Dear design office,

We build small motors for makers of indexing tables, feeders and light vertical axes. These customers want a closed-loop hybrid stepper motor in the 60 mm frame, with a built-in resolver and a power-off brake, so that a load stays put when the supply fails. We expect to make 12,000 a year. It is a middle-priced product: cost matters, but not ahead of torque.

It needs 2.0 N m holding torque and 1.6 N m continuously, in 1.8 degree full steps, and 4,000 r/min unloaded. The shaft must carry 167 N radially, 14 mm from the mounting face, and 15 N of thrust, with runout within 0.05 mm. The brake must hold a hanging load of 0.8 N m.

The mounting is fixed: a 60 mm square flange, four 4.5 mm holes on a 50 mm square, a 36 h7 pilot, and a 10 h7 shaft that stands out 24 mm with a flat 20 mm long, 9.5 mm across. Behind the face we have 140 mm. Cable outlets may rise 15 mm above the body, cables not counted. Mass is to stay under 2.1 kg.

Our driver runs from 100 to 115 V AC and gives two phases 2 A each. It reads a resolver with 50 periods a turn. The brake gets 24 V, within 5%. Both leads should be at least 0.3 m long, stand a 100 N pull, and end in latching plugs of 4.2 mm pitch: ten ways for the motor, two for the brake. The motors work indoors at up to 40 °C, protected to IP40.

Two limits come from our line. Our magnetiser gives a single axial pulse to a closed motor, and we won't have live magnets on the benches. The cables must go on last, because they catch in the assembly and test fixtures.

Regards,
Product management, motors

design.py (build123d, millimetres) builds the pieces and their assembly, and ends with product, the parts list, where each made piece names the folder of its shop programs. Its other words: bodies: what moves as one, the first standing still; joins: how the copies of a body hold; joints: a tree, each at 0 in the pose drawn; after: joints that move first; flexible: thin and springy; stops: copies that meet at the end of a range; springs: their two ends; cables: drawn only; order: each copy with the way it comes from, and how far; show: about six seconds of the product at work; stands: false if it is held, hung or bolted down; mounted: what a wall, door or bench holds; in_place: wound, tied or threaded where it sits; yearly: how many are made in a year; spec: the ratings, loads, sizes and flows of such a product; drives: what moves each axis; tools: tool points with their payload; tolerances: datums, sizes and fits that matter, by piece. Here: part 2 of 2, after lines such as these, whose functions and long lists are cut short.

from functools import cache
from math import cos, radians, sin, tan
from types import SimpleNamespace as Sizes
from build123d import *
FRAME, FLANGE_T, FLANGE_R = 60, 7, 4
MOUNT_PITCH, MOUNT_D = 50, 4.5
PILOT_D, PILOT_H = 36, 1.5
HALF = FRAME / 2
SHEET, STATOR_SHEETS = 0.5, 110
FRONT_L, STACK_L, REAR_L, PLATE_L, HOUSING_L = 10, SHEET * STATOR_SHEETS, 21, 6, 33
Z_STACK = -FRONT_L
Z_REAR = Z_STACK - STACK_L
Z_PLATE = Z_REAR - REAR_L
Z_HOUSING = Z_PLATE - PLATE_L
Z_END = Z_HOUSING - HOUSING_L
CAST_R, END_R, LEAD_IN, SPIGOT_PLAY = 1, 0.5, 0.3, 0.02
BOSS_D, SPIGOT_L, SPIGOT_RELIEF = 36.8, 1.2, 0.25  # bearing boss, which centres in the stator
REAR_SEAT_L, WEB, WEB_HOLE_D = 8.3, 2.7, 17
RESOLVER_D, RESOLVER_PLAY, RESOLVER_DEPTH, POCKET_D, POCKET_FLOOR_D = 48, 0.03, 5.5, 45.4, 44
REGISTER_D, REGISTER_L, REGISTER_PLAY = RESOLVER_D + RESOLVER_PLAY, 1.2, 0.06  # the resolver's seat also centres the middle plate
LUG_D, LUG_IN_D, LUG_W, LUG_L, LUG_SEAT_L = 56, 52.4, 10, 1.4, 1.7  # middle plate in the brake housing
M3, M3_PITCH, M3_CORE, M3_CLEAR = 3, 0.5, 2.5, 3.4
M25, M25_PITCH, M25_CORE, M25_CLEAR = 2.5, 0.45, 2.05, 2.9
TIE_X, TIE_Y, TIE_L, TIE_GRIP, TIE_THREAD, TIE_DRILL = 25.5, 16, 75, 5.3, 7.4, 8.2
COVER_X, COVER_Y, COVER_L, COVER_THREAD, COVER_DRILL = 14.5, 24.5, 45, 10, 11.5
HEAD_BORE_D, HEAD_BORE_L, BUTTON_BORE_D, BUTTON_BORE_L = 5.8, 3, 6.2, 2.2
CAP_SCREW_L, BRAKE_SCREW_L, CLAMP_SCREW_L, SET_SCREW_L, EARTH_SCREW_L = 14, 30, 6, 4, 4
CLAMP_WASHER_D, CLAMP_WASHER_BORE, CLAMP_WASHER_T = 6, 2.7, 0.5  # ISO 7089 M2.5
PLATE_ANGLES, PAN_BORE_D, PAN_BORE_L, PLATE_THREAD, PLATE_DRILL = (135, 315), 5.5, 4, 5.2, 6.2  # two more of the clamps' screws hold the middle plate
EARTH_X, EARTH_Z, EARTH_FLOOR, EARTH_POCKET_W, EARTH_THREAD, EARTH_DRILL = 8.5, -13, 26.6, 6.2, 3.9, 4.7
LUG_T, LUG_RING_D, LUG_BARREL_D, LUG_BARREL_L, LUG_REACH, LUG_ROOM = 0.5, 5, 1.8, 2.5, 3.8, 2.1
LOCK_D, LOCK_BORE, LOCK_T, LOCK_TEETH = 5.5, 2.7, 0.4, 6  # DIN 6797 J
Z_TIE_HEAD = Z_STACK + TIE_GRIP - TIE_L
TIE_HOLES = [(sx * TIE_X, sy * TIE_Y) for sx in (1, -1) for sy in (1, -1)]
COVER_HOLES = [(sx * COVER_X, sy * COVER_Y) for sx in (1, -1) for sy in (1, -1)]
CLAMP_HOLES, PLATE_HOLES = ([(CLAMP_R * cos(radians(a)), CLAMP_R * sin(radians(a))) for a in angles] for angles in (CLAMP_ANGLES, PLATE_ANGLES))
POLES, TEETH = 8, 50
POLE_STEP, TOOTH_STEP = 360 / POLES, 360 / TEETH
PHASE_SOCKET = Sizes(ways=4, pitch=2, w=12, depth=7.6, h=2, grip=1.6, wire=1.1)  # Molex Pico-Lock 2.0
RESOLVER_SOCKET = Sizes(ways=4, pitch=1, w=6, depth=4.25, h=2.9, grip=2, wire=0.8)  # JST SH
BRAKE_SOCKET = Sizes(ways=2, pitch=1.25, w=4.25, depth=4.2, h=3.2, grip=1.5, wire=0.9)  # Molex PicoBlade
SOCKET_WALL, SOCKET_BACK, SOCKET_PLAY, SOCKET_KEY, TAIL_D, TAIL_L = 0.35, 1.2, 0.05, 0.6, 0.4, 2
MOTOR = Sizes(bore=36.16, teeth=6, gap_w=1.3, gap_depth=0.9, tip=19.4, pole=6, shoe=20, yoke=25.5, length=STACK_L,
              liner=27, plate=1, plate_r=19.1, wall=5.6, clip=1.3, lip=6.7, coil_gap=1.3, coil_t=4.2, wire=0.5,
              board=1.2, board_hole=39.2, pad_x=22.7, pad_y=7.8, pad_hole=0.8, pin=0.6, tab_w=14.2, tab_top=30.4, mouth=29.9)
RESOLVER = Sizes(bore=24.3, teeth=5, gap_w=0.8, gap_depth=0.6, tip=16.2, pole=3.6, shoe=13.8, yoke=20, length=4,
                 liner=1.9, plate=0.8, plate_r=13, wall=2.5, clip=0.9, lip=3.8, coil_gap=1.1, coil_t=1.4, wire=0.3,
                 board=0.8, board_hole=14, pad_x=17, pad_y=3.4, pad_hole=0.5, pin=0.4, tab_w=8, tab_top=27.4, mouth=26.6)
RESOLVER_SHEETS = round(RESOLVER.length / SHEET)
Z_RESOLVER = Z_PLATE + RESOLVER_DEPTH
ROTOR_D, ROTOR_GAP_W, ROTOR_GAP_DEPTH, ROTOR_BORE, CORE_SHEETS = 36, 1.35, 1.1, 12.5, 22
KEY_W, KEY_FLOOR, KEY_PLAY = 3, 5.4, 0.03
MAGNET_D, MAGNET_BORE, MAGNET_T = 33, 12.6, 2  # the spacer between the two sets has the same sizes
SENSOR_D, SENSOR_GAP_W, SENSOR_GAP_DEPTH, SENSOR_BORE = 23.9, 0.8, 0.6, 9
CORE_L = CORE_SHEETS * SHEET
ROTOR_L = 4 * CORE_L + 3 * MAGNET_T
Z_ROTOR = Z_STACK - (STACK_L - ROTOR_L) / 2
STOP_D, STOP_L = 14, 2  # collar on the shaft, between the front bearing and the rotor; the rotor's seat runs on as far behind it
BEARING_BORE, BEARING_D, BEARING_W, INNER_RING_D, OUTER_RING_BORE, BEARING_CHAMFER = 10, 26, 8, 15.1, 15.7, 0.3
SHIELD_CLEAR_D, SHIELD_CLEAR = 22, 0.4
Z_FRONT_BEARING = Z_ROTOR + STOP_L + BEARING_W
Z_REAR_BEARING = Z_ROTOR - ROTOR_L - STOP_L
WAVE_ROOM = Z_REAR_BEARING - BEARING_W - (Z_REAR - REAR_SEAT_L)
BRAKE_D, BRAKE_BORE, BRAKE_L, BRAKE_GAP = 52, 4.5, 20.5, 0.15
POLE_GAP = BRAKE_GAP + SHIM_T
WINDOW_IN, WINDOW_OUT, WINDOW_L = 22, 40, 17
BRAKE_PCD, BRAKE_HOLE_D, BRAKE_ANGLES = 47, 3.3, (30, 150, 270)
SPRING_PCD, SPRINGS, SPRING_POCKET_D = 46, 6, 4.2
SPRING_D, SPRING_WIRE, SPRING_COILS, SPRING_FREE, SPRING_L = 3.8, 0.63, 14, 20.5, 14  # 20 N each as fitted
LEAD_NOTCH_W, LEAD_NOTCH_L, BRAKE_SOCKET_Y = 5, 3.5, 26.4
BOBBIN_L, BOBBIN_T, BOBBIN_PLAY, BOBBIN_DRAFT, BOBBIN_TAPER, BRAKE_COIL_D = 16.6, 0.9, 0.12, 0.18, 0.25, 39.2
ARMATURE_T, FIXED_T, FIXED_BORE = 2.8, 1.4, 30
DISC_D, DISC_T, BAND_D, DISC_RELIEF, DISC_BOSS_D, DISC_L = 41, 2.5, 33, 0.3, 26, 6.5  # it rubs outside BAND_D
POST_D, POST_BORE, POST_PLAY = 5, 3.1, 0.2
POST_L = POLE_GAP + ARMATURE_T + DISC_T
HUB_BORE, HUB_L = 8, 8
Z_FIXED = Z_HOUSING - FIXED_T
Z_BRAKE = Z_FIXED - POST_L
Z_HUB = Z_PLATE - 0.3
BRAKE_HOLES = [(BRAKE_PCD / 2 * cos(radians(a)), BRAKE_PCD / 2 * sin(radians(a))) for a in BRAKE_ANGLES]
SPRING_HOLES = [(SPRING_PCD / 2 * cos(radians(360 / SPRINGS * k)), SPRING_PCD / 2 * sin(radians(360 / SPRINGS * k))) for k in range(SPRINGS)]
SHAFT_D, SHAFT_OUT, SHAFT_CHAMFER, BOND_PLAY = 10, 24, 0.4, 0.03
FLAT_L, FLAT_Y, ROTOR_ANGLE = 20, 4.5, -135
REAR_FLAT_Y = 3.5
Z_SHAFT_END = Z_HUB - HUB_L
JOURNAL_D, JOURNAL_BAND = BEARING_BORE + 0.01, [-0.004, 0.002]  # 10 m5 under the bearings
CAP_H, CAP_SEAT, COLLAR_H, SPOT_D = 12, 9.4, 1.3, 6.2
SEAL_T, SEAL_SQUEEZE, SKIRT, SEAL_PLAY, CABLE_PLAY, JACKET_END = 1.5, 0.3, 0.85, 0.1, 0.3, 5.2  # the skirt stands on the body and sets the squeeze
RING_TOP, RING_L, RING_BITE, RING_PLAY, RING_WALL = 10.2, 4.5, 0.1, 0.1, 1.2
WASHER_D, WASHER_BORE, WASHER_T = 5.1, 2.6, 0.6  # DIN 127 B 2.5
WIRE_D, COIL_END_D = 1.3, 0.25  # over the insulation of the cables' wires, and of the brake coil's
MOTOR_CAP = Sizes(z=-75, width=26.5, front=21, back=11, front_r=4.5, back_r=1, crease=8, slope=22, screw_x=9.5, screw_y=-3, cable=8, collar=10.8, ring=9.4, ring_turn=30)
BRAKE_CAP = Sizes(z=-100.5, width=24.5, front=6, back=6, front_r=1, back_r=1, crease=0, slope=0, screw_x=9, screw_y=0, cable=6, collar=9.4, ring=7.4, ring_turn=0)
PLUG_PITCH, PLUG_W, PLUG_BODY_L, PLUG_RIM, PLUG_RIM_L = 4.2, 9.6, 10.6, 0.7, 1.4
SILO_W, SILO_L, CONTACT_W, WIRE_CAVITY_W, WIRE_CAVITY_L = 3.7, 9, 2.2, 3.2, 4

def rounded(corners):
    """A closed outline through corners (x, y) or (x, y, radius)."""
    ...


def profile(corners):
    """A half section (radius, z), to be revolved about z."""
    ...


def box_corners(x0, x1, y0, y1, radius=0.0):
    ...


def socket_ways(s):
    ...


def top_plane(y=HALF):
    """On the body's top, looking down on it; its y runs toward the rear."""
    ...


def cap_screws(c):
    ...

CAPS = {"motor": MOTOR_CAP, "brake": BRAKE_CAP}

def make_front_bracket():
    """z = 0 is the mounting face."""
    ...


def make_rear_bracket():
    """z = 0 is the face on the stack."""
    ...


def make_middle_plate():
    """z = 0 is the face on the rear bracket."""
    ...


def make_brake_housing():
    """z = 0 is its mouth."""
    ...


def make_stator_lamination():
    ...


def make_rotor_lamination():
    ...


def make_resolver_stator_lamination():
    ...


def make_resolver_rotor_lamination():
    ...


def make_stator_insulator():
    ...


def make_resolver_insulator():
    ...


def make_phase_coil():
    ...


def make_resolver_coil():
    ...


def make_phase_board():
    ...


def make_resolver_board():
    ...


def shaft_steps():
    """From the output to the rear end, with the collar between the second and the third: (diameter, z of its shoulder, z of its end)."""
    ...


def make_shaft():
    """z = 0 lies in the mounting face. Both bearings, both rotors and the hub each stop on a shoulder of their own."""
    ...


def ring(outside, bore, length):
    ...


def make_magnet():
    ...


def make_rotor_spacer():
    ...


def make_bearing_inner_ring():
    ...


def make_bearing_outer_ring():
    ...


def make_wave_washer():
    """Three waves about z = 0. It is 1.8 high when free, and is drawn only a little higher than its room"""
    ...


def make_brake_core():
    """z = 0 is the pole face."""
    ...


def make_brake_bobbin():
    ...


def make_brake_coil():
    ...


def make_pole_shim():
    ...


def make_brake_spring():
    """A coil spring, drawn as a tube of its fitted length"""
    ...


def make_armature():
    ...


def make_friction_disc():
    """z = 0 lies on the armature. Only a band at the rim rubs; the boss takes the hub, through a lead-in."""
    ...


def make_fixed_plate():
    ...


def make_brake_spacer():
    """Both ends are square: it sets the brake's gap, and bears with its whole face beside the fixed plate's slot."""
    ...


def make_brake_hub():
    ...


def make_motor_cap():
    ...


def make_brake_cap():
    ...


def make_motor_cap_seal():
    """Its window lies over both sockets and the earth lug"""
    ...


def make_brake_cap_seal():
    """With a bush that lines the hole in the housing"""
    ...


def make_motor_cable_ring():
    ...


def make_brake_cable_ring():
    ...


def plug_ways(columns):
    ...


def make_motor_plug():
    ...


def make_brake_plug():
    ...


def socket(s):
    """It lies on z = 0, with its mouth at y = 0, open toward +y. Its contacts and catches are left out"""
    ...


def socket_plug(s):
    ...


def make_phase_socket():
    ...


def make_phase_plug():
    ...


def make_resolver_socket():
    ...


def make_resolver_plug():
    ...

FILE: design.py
def make_brake_socket():
    s = BRAKE_SOCKET
    with BuildPart() as part:
        add(socket(s))
        with BuildSketch(top_plane(-s.depth)):
            with Locations([(x, -s.h / 2) for x in socket_ways(s)]):
                Circle(TAIL_D / 2)
        extrude(amount=-TAIL_L)
    return part.part


def make_brake_coil_plug():
    return socket_plug(BRAKE_SOCKET)


def screw(d, length, head, key=0.0, key_depth=0.0):
    """head: its half section above the bearing face; key: a hexagon socket, else a cross recess."""
    top = head[-1][1]
    with BuildPart() as part:
        revolve(profile([(0, -length), (0.38 * d, -length), (d / 2, 0.12 * d - length), (d / 2, 0), *head, (0, top)]), Axis.Z)
        if key:
            with BuildSketch(Plane.XY.offset(top)):
                RegularPolygon(key / 2, 6, major_radius=False)
            extrude(amount=-key_depth, mode=Mode.SUBTRACT)
        else:
            wing = rounded([(-0.6 * d, top), (-0.15 * d, top - 0.6 * d), (0.15 * d, top - 0.6 * d), (0.6 * d, top)])
            for plane in (Plane.XZ, Plane.YZ):
                extrude(plane * wing, 0.12 * d, both=True, mode=Mode.SUBTRACT)
    return part.part


SOCKET_HEAD = [(2.75, 0), (2.75, 2.7), (2.5, 3)]  # ISO 4762 M3
BUTTON_HEAD = [(2.85, 0), (2.85, 0.3), (2.2, 1.25, 2), (1.2, 1.65)]  # ISO 7380 M3
PAN_HEAD = [(2.5, 0), (2.5, 1.75, 1), (1.2, 2.1)]  # ISO 7045 M2.5


def make_tie_screw():
    return screw(M3, TIE_L, SOCKET_HEAD, 2.5, 1.65)


def make_housing_screw():
    return screw(M3, COVER_L, SOCKET_HEAD, 2.5, 1.65)


def make_brake_screw():
    return screw(M3, BRAKE_SCREW_L, BUTTON_HEAD, 2, 1)


def make_clamp_screw():
    return screw(M25, CLAMP_SCREW_L, PAN_HEAD)


def make_clamp_washer():
    return ring(CLAMP_WASHER_D, CLAMP_WASHER_BORE, CLAMP_WASHER_T)


def make_cap_screw():
    return screw(M25, CAP_SCREW_L, PAN_HEAD)


def make_cap_washer():
    """Split, and drawn as pressed flat."""
    with BuildPart() as part:
        with BuildSketch():
            Circle(WASHER_D / 2)
            Circle(WASHER_BORE / 2, mode=Mode.SUBTRACT)
            Rectangle(WASHER_D, WASHER_T / 2, align=(Align.MIN, Align.CENTER), mode=Mode.SUBTRACT)
        extrude(amount=WASHER_T)
    return part.part


def make_earth_screw():
    return screw(M25, EARTH_SCREW_L, PAN_HEAD)


def make_set_screw():
    with BuildPart() as part:
        revolve(profile([(0, -SET_SCREW_L), (0.38 * M3, -SET_SCREW_L), (M3 / 2, 0.12 * M3 - SET_SCREW_L), (M3 / 2, 0), (0, 0)]), Axis.Z)
        with BuildSketch():
            RegularPolygon(0.75, 6, major_radius=False)
        extrude(amount=-1.6, mode=Mode.SUBTRACT)
    return part.part


def make_earth_lug():
    """A ring terminal, bent up at a right angle; its barrel stands on the +y side."""
    with BuildPart() as part:
        with BuildSketch():
            Circle(LUG_RING_D / 2)
            Rectangle(LUG_BARREL_D / 2, LUG_REACH, align=(Align.CENTER, Align.MIN))
            Circle(M25_CLEAR / 2, mode=Mode.SUBTRACT)
        extrude(amount=LUG_T)
        extrude(rounded(box_corners(-LUG_BARREL_D / 4, LUG_BARREL_D / 4, LUG_REACH - LUG_T, LUG_REACH)), 2 * LUG_T)
        with BuildSketch(Plane.XY.offset(2 * LUG_T)):
            with Locations((0, LUG_REACH)):
                Circle(LUG_BARREL_D / 2)
        extrude(amount=LUG_BARREL_L)
    return part.part


def make_earth_washer():
    """Toothed inside, and drawn as pressed flat."""
    with BuildPart() as part:
        with BuildSketch():
            Circle(LOCK_D / 2)
            Circle(LOCK_BORE / 2, mode=Mode.SUBTRACT)
            with PolarLocations(LOCK_BORE / 2, LOCK_TEETH):
                Rectangle((LOCK_D - LOCK_BORE) / 2, 1.5 * LOCK_T, mode=Mode.SUBTRACT)
        extrude(amount=LOCK_T)
    return part.part


# Places

AXIS = Location((0, 0, HALF), (90, 0, 0))
OVER = Rot(Y=180)
EARTH = Pos(EARTH_X, -Z_REAR - EARTH_Z, HALF + EARTH_FLOOR)
MOTOR_PLUG = Plane(origin=(75, 51, 37), x_dir=(6, 5.4, -6), z_dir=(6, -8, -1.2)).location
BRAKE_PLUG = Plane(origin=(77, 106, PLUG_PITCH / 2 + 0.6), x_dir=(0, 0, 1), z_dir=(0, -1, 0)).location


def fixed(z, x=0.0, y=0.0):
    return AXIS * Pos(x, y, z)


def turning(z):
    return AXIS * Rot(Z=ROTOR_ANGLE) * Pos(Z=z)


def on_cap(c, height, x=0.0, y=0.0):
    return Pos(x, y - c.z, FRAME + height)


def rotor_sheets():
    """Two sets of core, magnet, core, both magnetised the same way, with a spacer between them: N S, N S.
    Every second core is turned over, which sets its teeth half a pitch on."""
    tops = [Z_ROTOR - k * (CORE_L + MAGNET_T) for k in range(4)]
    return [turning(top - i * SHEET) * OVER if k % 2 else turning(top - (i + 1) * SHEET) for k, top in enumerate(tops) for i in range(CORE_SHEETS)]


Z_DISCS = [Z_ROTOR - k * (CORE_L + MAGNET_T) for k in (1, 2, 3)]  # magnet, spacer, magnet
Z_PHASE_BOARD = Z_REAR - MOTOR.wall
Z_RESOLVER_BOARD = Z_RESOLVER + RESOLVER.wall + RESOLVER.board
Z_CLAMP = Z_RESOLVER - RESOLVER.length
PHASE_MOUTH = fixed(Z_PHASE_BOARD - MOTOR.board, 0, MOTOR.mouth) * OVER
RESOLVER_MOUTH = fixed(Z_RESOLVER_BOARD - RESOLVER.board, 0, RESOLVER.mouth) * OVER
BRAKE_MOUTH = fixed(Z_BRAKE - LEAD_NOTCH_L, 0, BRAKE_SOCKET_Y)

if __name__ == "__main__":
    stator_sheet, rotor_sheet = make_stator_lamination(), make_rotor_lamination()
    resolver_sheet, sensor_sheet = make_resolver_stator_lamination(), make_resolver_rotor_lamination()
    phase_coil, resolver_coil, magnet = make_phase_coil(), make_resolver_coil(), make_magnet()
    inner_ring, outer_ring, spring, post = make_bearing_inner_ring(), make_bearing_outer_ring(), make_brake_spring(), make_brake_spacer()
    tie_screw, housing_screw, brake_screw, clamp_screw, cap_screw = make_tie_screw(), make_housing_screw(), make_brake_screw(), make_clamp_screw(), make_cap_screw()
    cap_washer, clamp_washer = make_cap_washer(), make_clamp_washer()
    assembly = Compound(children=[
        fixed(0) * make_front_bracket(),  # Front bracket-1
        fixed(Z_REAR) * make_rear_bracket(),  # Rear bracket-1
        fixed(Z_PLATE) * make_middle_plate(),  # Middle plate-1
        fixed(Z_HOUSING) * make_brake_housing(),  # Brake housing-1
        *[fixed(Z_STACK - (k + 1) * SHEET) * stator_sheet for k in range(STATOR_SHEETS)],  # Stator lamination
        fixed(Z_STACK) * make_stator_insulator(),  # Stator insulator-1
        fixed(Z_REAR) * OVER * make_stator_insulator(),  # Stator insulator-2
        *[fixed(Z_STACK - STACK_L / 2) * Rot(Z=POLE_STEP * k) * phase_coil for k in range(POLES)],  # Phase coil
        fixed(Z_PHASE_BOARD) * OVER * make_phase_board(),  # Phase board-1
        PHASE_MOUTH * make_phase_socket(),  # Phase socket-1
        turning(0) * make_shaft(),  # Shaft-1
        *[place * rotor_sheet for place in rotor_sheets()],  # Rotor lamination
        *[turning(z) * magnet for z in Z_DISCS[::2]],  # Magnet
        turning(Z_DISCS[1]) * make_rotor_spacer(),  # Rotor spacer-1
        *[turning(z - BEARING_W) * inner_ring for z in (Z_FRONT_BEARING, Z_REAR_BEARING)],  # Bearing inner ring
        *[fixed(z - BEARING_W) * outer_ring for z in (Z_FRONT_BEARING, Z_REAR_BEARING)],  # Bearing outer ring
        fixed(Z_REAR_BEARING - BEARING_W - WAVE_ROOM / 2) * make_wave_washer(),  # Wave washer-1
        *[fixed(Z_TIE_HEAD, x, y) * OVER * tie_screw for x, y in TIE_HOLES],  # Tie screw
        *[turning(Z_RESOLVER - (k + 1) * SHEET) * sensor_sheet for k in range(RESOLVER_SHEETS)],  # Resolver rotor lamination
        *[fixed(Z_RESOLVER - (k + 1) * SHEET) * resolver_sheet for k in range(RESOLVER_SHEETS)],  # Resolver stator lamination
        fixed(Z_RESOLVER) * make_resolver_insulator(),  # Resolver insulator-1
        fixed(Z_RESOLVER - RESOLVER.length) * OVER * make_resolver_insulator(),  # Resolver insulator-2
        *[fixed(Z_RESOLVER - RESOLVER.length / 2) * Rot(Z=POLE_STEP * k) * Rot(X=180) * resolver_coil for k in range(POLES)],  # Resolver coil
        fixed(Z_RESOLVER_BOARD) * OVER * make_resolver_board(),  # Resolver board-1
        RESOLVER_MOUTH * make_resolver_socket(),  # Resolver socket-1
        *[fixed(Z_CLAMP, x, y) * OVER * clamp_washer for x, y in CLAMP_HOLES],  # Clamp washer
        *[fixed(Z_CLAMP - CLAMP_WASHER_T, x, y) * OVER * clamp_screw for x, y in CLAMP_HOLES],  # Clamp screw, thread lock
        *[fixed(Z_HOUSING + PAN_BORE_L, x, y) * OVER * clamp_screw for x, y in PLATE_HOLES],  # Clamp screw, thread lock
        turning(Z_SHAFT_END) * make_brake_hub(),  # Brake hub-1
        turning(Z_HUB - HUB_L / 2) * top_plane(REAR_FLAT_Y + SET_SCREW_L).location * make_set_screw(),  # Hub set screw, thread lock-1
        fixed(Z_BRAKE) * make_brake_core(),  # Brake core-1
        fixed(Z_BRAKE - WINDOW_L) * make_brake_bobbin(),  # Brake bobbin-1
        fixed(Z_BRAKE - WINDOW_L) * make_brake_coil(),  # Brake coil-1
        BRAKE_MOUTH * make_brake_socket(),  # Brake socket-1
        fixed(Z_BRAKE) * make_pole_shim(),  # Pole shim-1
        *[fixed(Z_BRAKE + POLE_GAP - SPRING_L, x, y) * spring for x, y in SPRING_HOLES],  # Brake spring
        *[fixed(Z_BRAKE, x, y) * post for x, y in BRAKE_HOLES],  # Brake spacer
        fixed(Z_BRAKE + POLE_GAP) * make_armature(),  # Armature-1
        turning(Z_BRAKE + POLE_GAP + ARMATURE_T) * make_friction_disc(),  # Friction disc-1
        fixed(Z_FIXED) * make_fixed_plate(),  # Fixed plate-1
        *[fixed(Z_BRAKE - BRAKE_L + BUTTON_BORE_L, x, y) * OVER * brake_screw for x, y in BRAKE_HOLES],  # Brake screw, thread lock
        *[fixed(Z_END + HEAD_BORE_L, x, y) * OVER * housing_screw for x, y in COVER_HOLES],  # Housing screw
        PHASE_MOUTH * make_phase_plug(),  # Phase plug-1
        RESOLVER_MOUTH * make_resolver_plug(),  # Resolver plug-1
        BRAKE_MOUTH * make_brake_coil_plug(),  # Brake coil plug-1
        EARTH * make_earth_lug(),  # Earth lug-1
        EARTH * Pos(Z=LUG_T) * make_earth_washer(),  # Earth lock washer-1
        EARTH * Pos(Z=LUG_T + LOCK_T) * make_earth_screw(),  # Earth screw-1
        on_cap(MOTOR_CAP, 0) * make_motor_cap_seal(),  # Motor cap seal-1
        on_cap(BRAKE_CAP, 0) * make_brake_cap_seal(),  # Brake cap seal-1
        on_cap(MOTOR_CAP, 0) * make_motor_cap(),  # Motor cap-1
        on_cap(BRAKE_CAP, 0) * make_brake_cap(),  # Brake cap-1
        on_cap(MOTOR_CAP, RING_TOP) * make_motor_cable_ring(),  # Motor cable ring-1
        on_cap(BRAKE_CAP, RING_TOP) * make_brake_cable_ring(),  # Brake cable ring-1
        *[on_cap(c, CAP_SEAT, x, y) * cap_washer for c in CAPS.values() for x, y in cap_screws(c)],  # Cap spring washer
        *[on_cap(c, CAP_SEAT + WASHER_T, x, y) * cap_screw for c in CAPS.values() for x, y in cap_screws(c)],  # Cap screw
        MOTOR_PLUG * make_motor_plug(),  # Motor plug-1
        BRAKE_PLUG * make_brake_plug(),  # Brake plug-1
    ])


# The product

def copies(name, count, first=1):
    return [f"{name}-{k}" for k in range(first, first + count)]


def bonded(sheets):
    return [[a, b, "glue"] for a, b in zip(sheets, sheets[1:])]


def put(names, way, travel):
    return {"put": names if isinstance(names, list) else [names], "from": list(way), "travel": travel}


def one_by_one(names, way, travel):
    return [put(name, way, travel) for name in names]


def captive(washer, screw, way=(0, 0, 1)):
    """A screw that comes with its washer on it."""
    return {"group": screw, "steps": [{"put": [washer]}, put(screw, way, 16)]}


def stacked(sheets):
    return [{"put": sheets[:1]}, *one_by_one(sheets[1:], BACK, 3)]


def point(place, *xyz):
    return [round(v, 2) for v in (place * Pos(*xyz)).position]


def cable(d, finish, points, first, last):
    """A cable on the frame through points; it leaves along first and arrives along last."""
    spots = [Vector(*p) for p in points]
    ways = [Vector(*first), *((b - a).normalized() + (c - b).normalized() for a, b, c in zip(spots, spots[1:], spots[2:])), Vector(*last)]
    return {"d": d, "finish": finish, "through": [["frame", [round(v, 2) for v in p], [round(v, 2) for v in w.normalized()]] for p, w in zip(spots, ways)]}


def mating(place):
    return tuple(Plane(place).z_dir)


def made(folder, material, finish):
    return {"folder": folder, "material": material, "finish": finish}


FRONT, BACK, UP, DOWN = (0, -1, 0), (0, 1, 0), (0, 0, 1), (0, 0, -1)
STATOR, ROTOR = copies("Stator lamination", STATOR_SHEETS), copies("Rotor lamination", 4 * CORE_SHEETS)
RESOLVER_STATOR, RESOLVER_ROTOR = copies("Resolver stator lamination", RESOLVER_SHEETS), copies("Resolver rotor lamination", RESOLVER_SHEETS)
PHASE_COILS, RESOLVER_COILS = copies("Phase coil", POLES), copies("Resolver coil", POLES)
CORES = [ROTOR[k * CORE_SHEETS:(k + 1) * CORE_SHEETS] for k in range(4)]
ROTOR_STACK = [*CORES[0], "Magnet-1", *CORES[1], "Rotor spacer-1", *CORES[2], "Magnet-2", *CORES[3]]
CLAMP_SCREWS, PLATE_SCREWS = copies("Clamp screw, thread lock", 2), copies("Clamp screw, thread lock", 2, 3)

MOTOR_JACKET = [point(on_cap(MOTOR_CAP, JACKET_END)), point(on_cap(MOTOR_CAP, CAP_H + COLLAR_H)), (0, 80, 87), (4, 94, 94), (11, 107, 89), (28, 111, 81), (41, 113, 69),
                (54, 115, 57), (67, 112, 45), (76, 102, 33), (70, 87, 26), (56, 76, 30), (48, 67, 44), (37, 64, 60), (22, 58, 72), (7, 59, 84), (-4, 66, 93),
                (-9, 82, 95), (-3, 98, 88), (8, 115, 81), (20, 127, 69), (36, 130, 57), (49, 122, 48), (54, 108, 45), (55, 93, 44), (57, 76, 45), (68, 58, 43)]
BRAKE_JACKET = [point(on_cap(BRAKE_CAP, JACKET_END)), point(on_cap(BRAKE_CAP, CAP_H + COLLAR_H)), (3, 98, 83), (12, 91, 92), (14, 75, 97), (21, 61, 87), (31, 53, 73),
                (34, 41, 59), (35, 34, 39), (36, 41, 21), (37, 57, 8), (37, 82, 3), (35, 125, 3), (33, 165, 3), (55, 187, 3), (77, 165, 3), point(BRAKE_PLUG, 0, 0, -14)]
PHASE_COLOURS, RESOLVER_COLOURS = ("black", "red", "yellow", "blue"), ("white", "brown", "grey", "purple")
PLUG_COLOURS = ("green", "blue", "red", "black", "yellow", "orange", "white", "grey", "brown", "purple")


def under_cap(c, d, colour, start, slack):
    """A wire that rises from start, lies in a loop (x, y, height) in its cap, and goes up into the jacket."""
    return cable(d, f"{colour} plastic", [start, *[point(on_cap(c, 0), *p) for p in slack]], UP, UP)


def from_plug(mouth, s, x):
    return point(mouth, x, s.grip / 2, s.h / 2)


def phase_slack(x, nose):
    """Forward into the cap's nose, and back on the other side."""
    side = 1 if x > 0 else -1
    lane = x - 7 * side
    return [(x, -2.2, 1.5), (x, -5.5, 4.8), (x, nose + 3.7, 4.6), ((x + lane) / 2, nose, 3.4), (lane, nose + 3.7, 2.3), (0.9 * lane, -3.5, 2.3), (-1.5 * side, 2 - abs(x) / 2, JACKET_END + 0.5)]


def resolver_slack(x, h):
    """Out to the side, in the cap's rear."""
    return [(x, 4.5, -1.4), (x - 1.8, 6, h - 0.4), (-6.5, 7.4, h), (-9.3, 4.7, h), (-6.5, 2, h), (0.8 * x, 2.6, JACKET_END + 0.5)]


def brake_slack(x):
    """One turn under the crimp ring."""
    turn = [(0, 0.3, -2.1), (1.2, 0.9, 1.2), (3.2, -1.2, 2.4), (0, -3.3, 2.7), (-3.4, -0.6, 3), (-1.9, 2.2, 3.4), (0, 1, JACKET_END + 0.5)]
    return [(x + dx, y, h) for dx, y, h in turn]


def coil_end(x):
    """An end of the brake coil, wrapped and soldered on a tail of its socket and potted with it."""
    s = BRAKE_SOCKET
    return cable(COIL_END_D, "copper", [point(BRAKE_MOUTH, 2 * x, BRAKE_COIL_D / 2 - BRAKE_SOCKET_Y, s.h / 2), point(BRAKE_MOUTH, x, -s.depth - TAIL_L / 2, s.h / 2)], UP, UP)


# The earth wire is the longest, so that it would let go last
EARTH_SLACK = [(8, 4.4, 3.4), (5.8, -1, 4.3), (6, -7, 4.3), (8, -13, 3.6), (4.4, -17.4, 2.8), (0, -13, 2.3), (0, -4, 2.3), (0, 0, JACKET_END + 0.5)]


def to_plug(end, place, columns, colours):
    """The single wires from a jacket's end into the cavities of its plug."""
    start = Pos(*end) * Location((0, 0, 0), place.orientation)
    return [cable(WIRE_D, f"{colour} plastic", [point(start, x / 4, y / 2, -1), point(place, x, y, 0), point(place, x, y, WIRE_CAVITY_L)], mating(place), mating(place))
            for (x, y), colour in zip(plug_ways(columns), colours)]


product = {
    "name": "Closed-loop hybrid stepper motor, 60 mm frame, with resolver and power-off brake",
    "yearly": 12000,
    "pieces": {
        "Front bracket": made("front_bracket", "aluminium A380", "aluminium"),
        "Rear bracket": made("rear_bracket", "aluminium A380", "aluminium"),
        "Middle plate": made("middle_plate", "aluminium A380", "aluminium"),
        "Brake housing": made("brake_housing", "aluminium A380", "aluminium"),
        # the bonded stack is gauged under load and faced to its height within 0.1; it is painted on its outside only
        "Stator lamination": made("stator_lamination", "electrical steel M400-50A", "#262524 paint"),
        "Stator insulator": made("stator_insulator", "PA6-GF30 V0", "white plastic"),
        # of all coils only the wire is bought; the maker winds them
        "Phase coil": {"bought": "enamelled copper wire 0.45 mm, class F, 40 turns, 0.63 ohm, 2 A", "material": "copper", "finish": "copper", "grams": 8},
        "Phase board": made("phase_board", "FR4", "green plastic"),
        "Phase socket": {"bought": "Molex Pico-Lock 2.0 header 205338-0004, 4 ways, 250 V 5 A", "material": "PA6", "finish": "black plastic", "grams": 0.3},
        "Shaft": made("shaft", "stainless steel 303", "stainless steel"),
        "Rotor lamination": made("rotor_lamination", "electrical steel M400-50A", "steel"),
        # bought unmagnetised; one axial pulse magnetises both the same way, once the brackets are screwed together
        "Magnet": {"bought": f"NdFeB ring magnet N42SH {MAGNET_D} x {MAGNET_BORE} x {MAGNET_T}, oriented axially", "material": "neodymium", "finish": "nickel", "grams": 11},
        "Rotor spacer": made("rotor_spacer", "aluminium 5052-H32", "aluminium"),
        "Bearing inner ring": {"bought": "BEARING 6000"},
        "Bearing outer ring": {"bought": "BEARING 6000"},
        "Wave washer": {"bought": "wave washer 25.4 x 21 x 0.3 for a 6000 bearing, 3 waves, free height 1.8, 30 N at 0.8, may be pressed flat", "material": "spring steel", "finish": "blackened steel", "grams": 0.4, "flexible": True},
        "Tie screw": {"bought": f"ISO4762 M3x{TIE_L}"},
        "Resolver rotor lamination": made("resolver_rotor_lamination", "electrical steel M400-50A", "steel"),
        "Resolver stator lamination": made("resolver_stator_lamination", "electrical steel M400-50A", "steel"),
        "Resolver insulator": made("resolver_insulator", "PA6-GF30 V0", "white plastic"),
        "Resolver coil": {"bought": "enamelled copper wire 0.12 mm, class F, 220 turns, 9 ohm", "material": "copper", "finish": "copper", "grams": 0.6},
        "Resolver board": made("resolver_board", "FR4", "green plastic"),
        "Resolver socket": {"bought": "JST SH header SM04B-SRSS-TB, 4 ways, 50 V 1 A", "material": "PA6", "finish": "white plastic", "grams": 0.1},
        "Clamp washer": {"bought": "ISO7089 M2.5"},
        "Clamp screw, thread lock": {"bought": f"ISO7045 M2.5x{CLAMP_SCREW_L}"},
        "Brake hub": made("brake_hub", "sintered steel", "steel"),
        "Hub set screw, thread lock": {"bought": f"ISO4026 M3x{SET_SCREW_L}"},
        "Brake core": made("brake_core", "sintered steel", "blackened steel"),  # soft-magnetic iron powder
        "Brake bobbin": made("brake_bobbin", "PA6-GF30 V0", "white plastic"),
        "Brake coil": {"bought": "enamelled copper wire 0.212 mm, class F, 1850 turns, 90 ohm, 24 V 6.4 W, for the 0.8 N m brake", "material": "copper", "finish": "copper", "grams": 58},
        "Brake socket": {"bought": "Molex PicoBlade header 53047-0210, 2 ways, 125 V 1 A", "material": "PA6", "finish": "white plastic", "grams": 0.1},
        "Pole shim": {"bought": "precision shim ring 14 x 20 x 0.05, non-magnetic A4", "material": "stainless steel 316", "finish": "stainless steel", "grams": 0.06},
        "Brake spring": made("brake_spring", "stainless steel 304", "stainless steel"),  # hard-drawn spring wire
        "Brake spacer": made("brake_spacer", "free-cutting steel 11SMnPb30", "blackened steel"),
        "Armature": made("armature", "steel DC01", "blackened steel"),
        "Friction disc": made("friction_disc", "bakelite", "brown plastic"),  # a phenolic holding lining with fibres and fillers, static friction 0.4
        "Fixed plate": made("fixed_plate", "steel DC01", "blackened steel"),
        "Brake screw, thread lock": {"bought": f"ISO7380 M3x{BRAKE_SCREW_L}"},  # tightened to 1 N m
        "Housing screw": {"bought": f"ISO4762 M3x{COVER_L}"},
        "Phase plug": {"bought": "Molex Pico-Lock 2.0 plug 205341, 4 ways with crimp contacts, 250 V 5 A", "material": "PA6", "finish": "black plastic", "grams": 0.2},
        "Resolver plug": {"bought": "JST SH plug SHR-04V-S, 4 ways with crimp contacts, 50 V 1 A", "material": "PA6", "finish": "white plastic", "grams": 0.1},
        "Brake coil plug": {"bought": "Molex PicoBlade plug 51021-0200, 2 ways with crimp contacts, 125 V 1 A", "material": "PA6", "finish": "white plastic", "grams": 0.1},
        "Motor cable ring": {"bought": "crimp ring for strain relief on an 8 mm jacket, hexagon crimp", "material": "copper", "finish": "tin", "grams": 1.4},
        "Brake cable ring": {"bought": "crimp ring for strain relief on a 6 mm jacket, hexagon crimp", "material": "copper", "finish": "tin", "grams": 1},
        "Earth lug": {"bought": "ring terminal M2.5, bent 90 degrees, for 0.3 to 0.5 mm2, tinned", "material": "copper", "finish": "tin", "grams": 0.1},
        "Earth lock washer": {"bought": "toothed lock washer DIN 6797 J 2.7, captive on its screw", "material": "spring steel", "finish": "zinc steel", "grams": 0.05},
        "Earth screw": {"bought": f"ISO7045 M2.5x{EARTH_SCREW_L}"},
        "Motor cap seal": made("motor_cap_seal", "rubber NBR", "black rubber"),
        "Brake cap seal": made("brake_cap_seal", "rubber NBR", "black rubber"),
        "Motor cap": made("motor_cap", "PBT-GF30 V0", "#23252b plastic"),
        "Brake cap": made("brake_cap", "PBT-GF30 V0", "#23252b plastic"),
        "Cap spring washer": {"bought": "spring lock washer DIN 127 B 2.5, captive on its screw", "material": "spring steel", "finish": "nickel", "grams": 0.07},
        "Cap screw": {"bought": f"ISO7045 M2.5x{CAP_SCREW_L}", "finish": "nickel"},
        "Motor plug": {"bought": "Mini-Fit Jr. plug 5557-10R, 10 ways with crimp contacts, 600 V 7 A", "material": "PA6", "finish": "white plastic", "grams": 4},
        "Brake plug": {"bought": "Mini-Fit Jr. plug 5557-02R, 2 ways with crimp contacts, 600 V 9 A", "material": "PA6", "finish": "white plastic", "grams": 1},
    },
    "bodies": {
        "frame": ["Front bracket-1"],
        "rotor": ["Shaft-1", *ROTOR_STACK, *copies("Bearing inner ring", 2), *RESOLVER_ROTOR, "Brake hub-1", "Hub set screw, thread lock-1", "Friction disc-1"],
        "armature": ["Armature-1"],
    },
    "joins": [
        # each stack is baked to its height by the bonding varnish on its sheets before it is fitted
        *bonded(STATOR), *bonded(ROTOR_STACK), *bonded(RESOLVER_STATOR), *bonded(RESOLVER_ROTOR),
        # the finished stacks go on the shaft with a retaining compound that cures cold; each bridges the relief at its shoulder
        *[[sheet, "Shaft-1", "glue"] for sheet in ROTOR[1:] + RESOLVER_ROTOR[1:]],
        *[[name, "Shaft-1", "press"] for name in copies("Bearing inner ring", 2)],
        # insulators, coils and boards are held by the varnish in which each wound stator is dipped
        ["Stator insulator-1", STATOR[0], "glue"], ["Stator insulator-2", STATOR[-1], "glue"], ["Phase board-1", "Stator insulator-2", "glue"],
        *[join for name in PHASE_COILS for join in ([name, "Stator insulator-2", "glue"], [name, "Phase board-1", "solder"])],
        ["Resolver insulator-1", RESOLVER_STATOR[0], "glue"], ["Resolver insulator-2", RESOLVER_STATOR[-1], "glue"], ["Resolver board-1", "Resolver insulator-1", "glue"],
        *[join for name in RESOLVER_COILS for join in ([name, "Resolver insulator-1", "glue"], [name, "Resolver board-1", "solder"])],
        ["Phase socket-1", "Phase board-1", "solder"], ["Resolver socket-1", "Resolver board-1", "solder"],
        ["Brake bobbin-1", "Brake core-1", "glue"], ["Brake coil-1", "Brake bobbin-1", "glue"], ["Pole shim-1", "Brake core-1", "glue"], ["Brake socket-1", "Brake core-1", "glue"],
        ["Motor cable ring-1", "Motor cap-1", "glue"], ["Brake cable ring-1", "Brake cap-1", "glue"],
    ],
    "joints": [
        {"name": "shaft", "type": "hinge", "on": "frame", "moves": "rotor", "at": point(fixed(0)), "axis": list(FRONT), "after": {"brake release": BRAKE_GAP}},
        # The brake coil pulls the armature in against 120 N of springs. At 130 C and 22.8 V it gives 185 N when new and 160 N at the widest new gap, 0.2,
        # and opens up to a gap of about 0.27; at 100 C and 24 V, up to 0.32.
        {"name": "brake release", "type": "slide", "on": "frame", "moves": "armature", "at": point(fixed(Z_BRAKE)), "axis": list(BACK), "range": [0, BRAKE_GAP]},
    ],
    "stops": [
        {"joint": "brake release", "at": 0, "between": ["Armature-1", "Friction disc-1"]},
        {"joint": "brake release", "at": BRAKE_GAP, "between": ["Armature-1", "Pole shim-1"]},
    ],
    "springs": [{"copy": f"Brake spring-{k}", "from": ["frame", point(fixed(Z_BRAKE + POLE_GAP - SPRING_L, x, y))], "to": ["armature", point(fixed(Z_BRAKE + POLE_GAP, x, y))]}
                for k, (x, y) in enumerate(SPRING_HOLES, 1)],
    # The brake: 6 springs of 20 N, 2 faces at a radius of 18.6, friction 0.4: 1.79 N m; 1.2 with friction 0.3 and springs a tenth weak.
    # It is rated 0.8 N m, which is also the limit for a load that hangs on the shaft.
    "drives": [{"joint": "shaft", "by": [STATOR[STATOR_SHEETS // 2], ROTOR[2 * CORE_SHEETS]], "rated": 1.6, "peak": 2.0, "speed": 24000, "brake": True}],
    "tools": [{"on": "Shaft-1", "at": point(fixed(14)), "payload_kg": 17}],
    # Rails, all from outside; switch, fuse and overload trip are in the separate driver. It closes the brake at rest; only its emergency stop
    # cuts phases and brake together, and the lining has about 0.07 to wear for that:
    #   phases A and B: chopped from rectified 100 to 115 V, 2 A each; motor plug, motor cable, phase plug and socket, phase board, four coils in series each
    #   resolver: 5 V carrier, 20 mA at most, with sine and cosine back to the driver; motor plug, motor cable, resolver plug and socket, resolver board, two half bridges
    #   brake: 24 V within 5%, 0.27 A, from a supply of its own with the surge absorber; brake plug, brake cable, brake coil plug and socket, brake coil
    #   earth: motor plug, motor cable, lug on the rear bracket, and by the screws to the rest of the body; the plug's tenth way takes the cable's screen
    # The wires are drawn only where they are out of their jackets
    "cables": [
        cable(MOTOR_CAP.cable, "#2b2a2c plastic", MOTOR_JACKET, UP, mating(MOTOR_PLUG)),
        cable(BRAKE_CAP.cable, "#2b2a2c plastic", BRAKE_JACKET, UP, mating(BRAKE_PLUG)),
        *[under_cap(MOTOR_CAP, PHASE_SOCKET.wire, colour, from_plug(PHASE_MOUTH, PHASE_SOCKET, x), phase_slack(-x, -12.6 - 1.3 * k))
          for k, (x, colour) in enumerate(zip(socket_ways(PHASE_SOCKET), PHASE_COLOURS))],
        *[under_cap(MOTOR_CAP, RESOLVER_SOCKET.wire, colour, from_plug(RESOLVER_MOUTH, RESOLVER_SOCKET, x), resolver_slack(-x, 1.8 + 0.8 * k))
          for k, (x, colour) in enumerate(zip(socket_ways(RESOLVER_SOCKET), RESOLVER_COLOURS))],
        under_cap(MOTOR_CAP, PHASE_SOCKET.wire, "green", point(EARTH, 0, LUG_REACH, 2 * LUG_T + LUG_BARREL_L), EARTH_SLACK),
        *[under_cap(BRAKE_CAP, BRAKE_SOCKET.wire, colour, from_plug(BRAKE_MOUTH, BRAKE_SOCKET, x), brake_slack(x)) for x, colour in zip(socket_ways(BRAKE_SOCKET), ("red", "black"))],
        *map(coil_end, socket_ways(BRAKE_SOCKET)),
        *to_plug(MOTOR_JACKET[-1], MOTOR_PLUG, 5, PLUG_COLOURS),
        *to_plug(BRAKE_JACKET[-1], BRAKE_PLUG, 1, ("red", "black")),
    ],
    "order": [
        {"group": "stator", "steps": [
            *stacked(STATOR), put("Stator insulator-1", FRONT, 35), put("Stator insulator-2", BACK, 35),
            {"put": PHASE_COILS, "in_place": "wound"}, put("Phase board-1", BACK, 10), put("Phase socket-1", BACK, 8)]},
        *[{"group": f"core {k}", "steps": stacked(sheets)} for k, sheets in enumerate(CORES, 1)],

        {"group": "rotor", "steps": [
            {"put": ["Shaft-1"]}, *one_by_one(["@core 1", "Magnet-1", "@core 2", "Rotor spacer-1", "@core 3", "Magnet-2", "@core 4"], BACK, 92),
            # the rotor is cured and ground before its bearings go on
            put(["Bearing inner ring-1", "Bearing outer ring-1"], FRONT, 40), put(["Bearing inner ring-2", "Bearing outer ring-2"], BACK, 42)]},
        {"group": "resolver rotor", "steps": stacked(RESOLVER_ROTOR)},
        {"group": "resolver board", "steps": [{"put": ["Resolver board-1"]}, put("Resolver socket-1", BACK, 8)]},
        {"group": "resolver", "steps": [
            *stacked(RESOLVER_STATOR), put("Resolver insulator-1", FRONT, 8), put("Resolver insulator-2", BACK, 8),
            {"put": RESOLVER_COILS, "in_place": "wound"}, put("@resolver board", FRONT, 8)]},
        {"group": "coil", "steps": [{"put": ["Brake bobbin-1"]}, {"put": ["Brake coil-1"], "in_place": "wound"}]},
        # a fitter's M4 screw through the core draws the armature onto the poles, and holds the springs in until the magnet is screwed down
        {"group": "brake magnet", "steps": [
            {"put": ["Brake core-1"]}, put("@coil", FRONT, 22), put("Brake socket-1", UP, 10), put("Pole shim-1", FRONT, 5),
            put(copies("Brake spring", SPRINGS), FRONT, 18), put("Armature-1", FRONT, 10),
            # the spacers slide in from the rim, led by the rounded mouths of the armature's slots
            *[put(name, [round(v, 4) for v in Plane(AXIS * Rot(Z=a)).x_dir], 2 * POST_D) for name, a in zip(copies("Brake spacer", 3), BRAKE_ANGLES)]]},
        # each cable is threaded through its cap, and gets its ring, its seal and then its plugs; the wires' slack lets them be plugged in with the cap held aside
        *[{"group": f"{name.lower()} cap", "steps": [{"put": [f"{name} cap-1"]}, put(f"{name} cable ring-1", DOWN, 14), put(f"{name} cap seal-1", DOWN, 6)]} for name in ("Motor", "Brake")],
        captive("Earth lock washer-1", "Earth screw-1"), *map(captive, copies("Cap spring washer", 4), copies("Cap screw", 4)),
        *[captive(washer, screw, BACK) for washer, screw in zip(copies("Clamp washer", 2), CLAMP_SCREWS)],
        {"put": ["Front bracket-1"]}, put("@stator", BACK, 15), put("@rotor", BACK, 105), put("Wave washer-1", BACK, 32), put("Rear bracket-1", BACK, 42),
        put(copies("Tie screw", 4), BACK, 100),
        # The rotor is magnetised now. Then phase A holds it, a pin spanner turns the resolver's stator until its sine is zero
        # and its cosine positive (3.6 degrees at most, either way), and the two clamps lock it there.
        put("@resolver", BACK, 28), put("@resolver rotor", BACK, 24), *one_by_one([f"@{screw}" for screw in CLAMP_SCREWS], BACK, 16),
        put("Brake hub-1", BACK, 12), put("Hub set screw, thread lock-1", [round(v, 4) for v in Plane(turning(0)).y_dir], 40),
        put("Middle plate-1", BACK, 16), put(PLATE_SCREWS, BACK, 16),
        # the disc goes on its hub in the open, and is centred by it before any spring bears on it
        put("Fixed plate-1", BACK, 8), put("Friction disc-1", BACK, 10), put("@brake magnet", BACK, 10), put(copies("Brake screw, thread lock", 3), BACK, 36),
        put("Brake housing-1", BACK, 35), put(copies("Housing screw", 4), BACK, 52),
        put(["Phase plug-1", "Resolver plug-1", "Brake coil plug-1"], UP, 14), put("Earth lug-1", UP, 10), put("@Earth screw-1", UP, 12),
        put("@motor cap", UP, 18), put("@brake cap", UP, 18), *one_by_one(copies("@Cap screw", 4), UP, 20), put(["Motor plug-1", "Brake plug-1"], (1, 0, 0), 20),
    ],
    "show": [
        {"move": {"brake release": BRAKE_GAP}, "seconds": 0.4},
        *[{"move": {"shaft": 90 * k}, "seconds": 0.6} for k in range(1, 5)],
        {"move": {"shaft": -720}, "seconds": 2.8},
        {"move": {"brake release": 0}, "seconds": 0.4},
    ],
    "tolerances": {
        # Air gap of 0.08, with every fit at its limit: spigot 0.031, its position 0.01, bearing seat 0.015, bearing play 0.012, rotor run-out 0.005
        "Front bracket": {"general": "ISO 2768-mK", "datums": [[TIE_X + 2.5, 0, Z_STACK], [BEARING_D / 2, 0, Z_FRONT_BEARING - 4]], "features": [
            {"at": [BEARING_D / 2, 0, Z_FRONT_BEARING - 4], "size": "H7", "ra": 0.8}, {"at": [PILOT_D / 2, 0, PILOT_H / 2], "size": "h7", "position": 0.05},
            {"at": [(MOTOR.bore - SPIGOT_PLAY) / 2, 0, Z_STACK - SPIGOT_L / 2], "size": "h7", "position": 0.02},
            {"at": [(BEARING_D + SHIELD_CLEAR_D) / 4, 0, Z_FRONT_BEARING], "place": 0.05}]},
        "Rear bracket": {"general": "ISO 2768-mK", "datums": [[TIE_X + 2.5, 0, 0], [BEARING_D / 2, 0, -4]], "features": [
            {"at": [BEARING_D / 2, 0, -4], "size": "H7", "ra": 0.8}, {"at": [(MOTOR.bore - SPIGOT_PLAY) / 2, 0, SPIGOT_L / 2], "size": "h7", "position": 0.02},
            {"at": [REGISTER_D / 2, 0, 3 - REAR_L], "size": "H7", "position": 0.03},
            {"at": [(BEARING_D + SHIELD_CLEAR_D) / 4, 0, -REAR_SEAT_L], "place": 0.05}, {"at": [TIE_X + 2.5, 0, -REAR_L], "place": 0.05},
            {"at": [(POCKET_D + REGISTER_D) / 4, 0, RESOLVER_DEPTH - REAR_L], "place": 0.05}]},
        "Middle plate": {"general": "ISO 2768-mK", "datums": [[TIE_X + 2.5, 0, 0], [(REGISTER_D - REGISTER_PLAY) / 2, 0, REGISTER_L / 2]], "features": [
            {"at": [(REGISTER_D - REGISTER_PLAY) / 2, 0, REGISTER_L / 2], "size": "h8"},
            {"at": [(LUG_D - REGISTER_PLAY) / 2, 0, -PLATE_L - LUG_L / 2], "size": "h8", "position": 0.1}, {"at": [DISC_D / 2, 0, -PLATE_L], "place": 0.05}]},
        "Brake housing": {"general": "ISO 2768-mK", "features": [{"at": [LUG_D / 2, 0, -LUG_SEAT_L / 2], "size": "H8"}]},
        "Stator lamination": {"features": [{"at": [0, 0, SHEET / 2], "d": MOTOR.bore, "size": "H6"}]},
        "Rotor lamination": {"features": [{"at": [0, 0, SHEET / 2], "d": ROTOR_D, "size": "h6", "position": 0.01}, {"at": [ROTOR_BORE / 2, 0, SHEET / 2], "size": "H10"}]},
        # The resolver's gap of 0.2, likewise: its stator in the seat 0.068, the seat's position 0.015, its rotor on the shaft 0.038, bearing 0.027, run-out of the rotor's seat 0.005
        "Resolver stator lamination": {"features": [{"at": [RESOLVER_D / 2, 0, SHEET / 2], "size": [-0.08, 0]}, {"at": [0, 0, SHEET / 2], "d": RESOLVER.bore, "size": "H10"}]},
        "Resolver rotor lamination": {"features": [{"at": [0, 0, SHEET / 2], "d": SENSOR_D, "size": "h10"}, {"at": [SENSOR_BORE / 2, 0, SHEET / 2], "size": [-0.01, 0.036]}]},
        "Shaft": {"general": "ISO 2768-fH", "features": [
            {"at": [SHAFT_D / 2, 0, SHAFT_OUT / 2], "size": "h7", "position": 0.03},
            *[{"at": [JOURNAL_D / 2, 0, z - BEARING_W / 2], "size": JOURNAL_BAND, "ra": 0.4} for z in (Z_FRONT_BEARING, Z_REAR_BEARING)],
            *[{"at": [d / 2, 0, (shoulder + end) / 2], "size": "h6", "position": 0.01} for d, shoulder, end in shaft_steps()[2:] if d != JOURNAL_D],
            *[{"at": [(JOURNAL_D + ROTOR_BORE) / 4, 0, z], "place": 0.03} for z in (Z_ROTOR + STOP_L, Z_REAR_BEARING)],
            *[{"at": [x, KEY_FLOOR + 0.3, Z_ROTOR - ROTOR_L / 2], "place": 0.015} for x in (KEY_W / 2, -KEY_W / 2)]]},
        "Brake hub": {"features": [{"at": [HUB_BORE / 2, 0, HUB_L / 2], "size": "H10"}]},
        "Brake spacer": {"features": [{"at": [(POST_BORE + POST_D) / 4, 0, POST_L], "place": 0.01}]},
        "Armature": {"features": [{"at": [WINDOW_IN / 2, 0, ARMATURE_T], "place": 0.01}]},
        "Friction disc": {"features": [{"at": [DISC_D / 2 - 2, 0, DISC_T], "place": 0.03}]},
    },
    "stands": False,
    "mounted": ["Front bracket-1"],
    "spec": {
        "size": [None, SHAFT_OUT - Z_END, None], "grams": 1900, "ip": 40, "volts": 115, "rpm": 4000,  # the volts are the driver's supply; the windings see up to 160 V chopped
        "mates": [["Front bracket-1", f"holes {MOUNT_PITCH}"]],
        "loads": [{"on": "Shaft-1", "newtons": 167, "way": [0, 0, -1], "at": point(fixed(14))}, {"joint": "shaft", "newton_metres": 2}],
    },
}
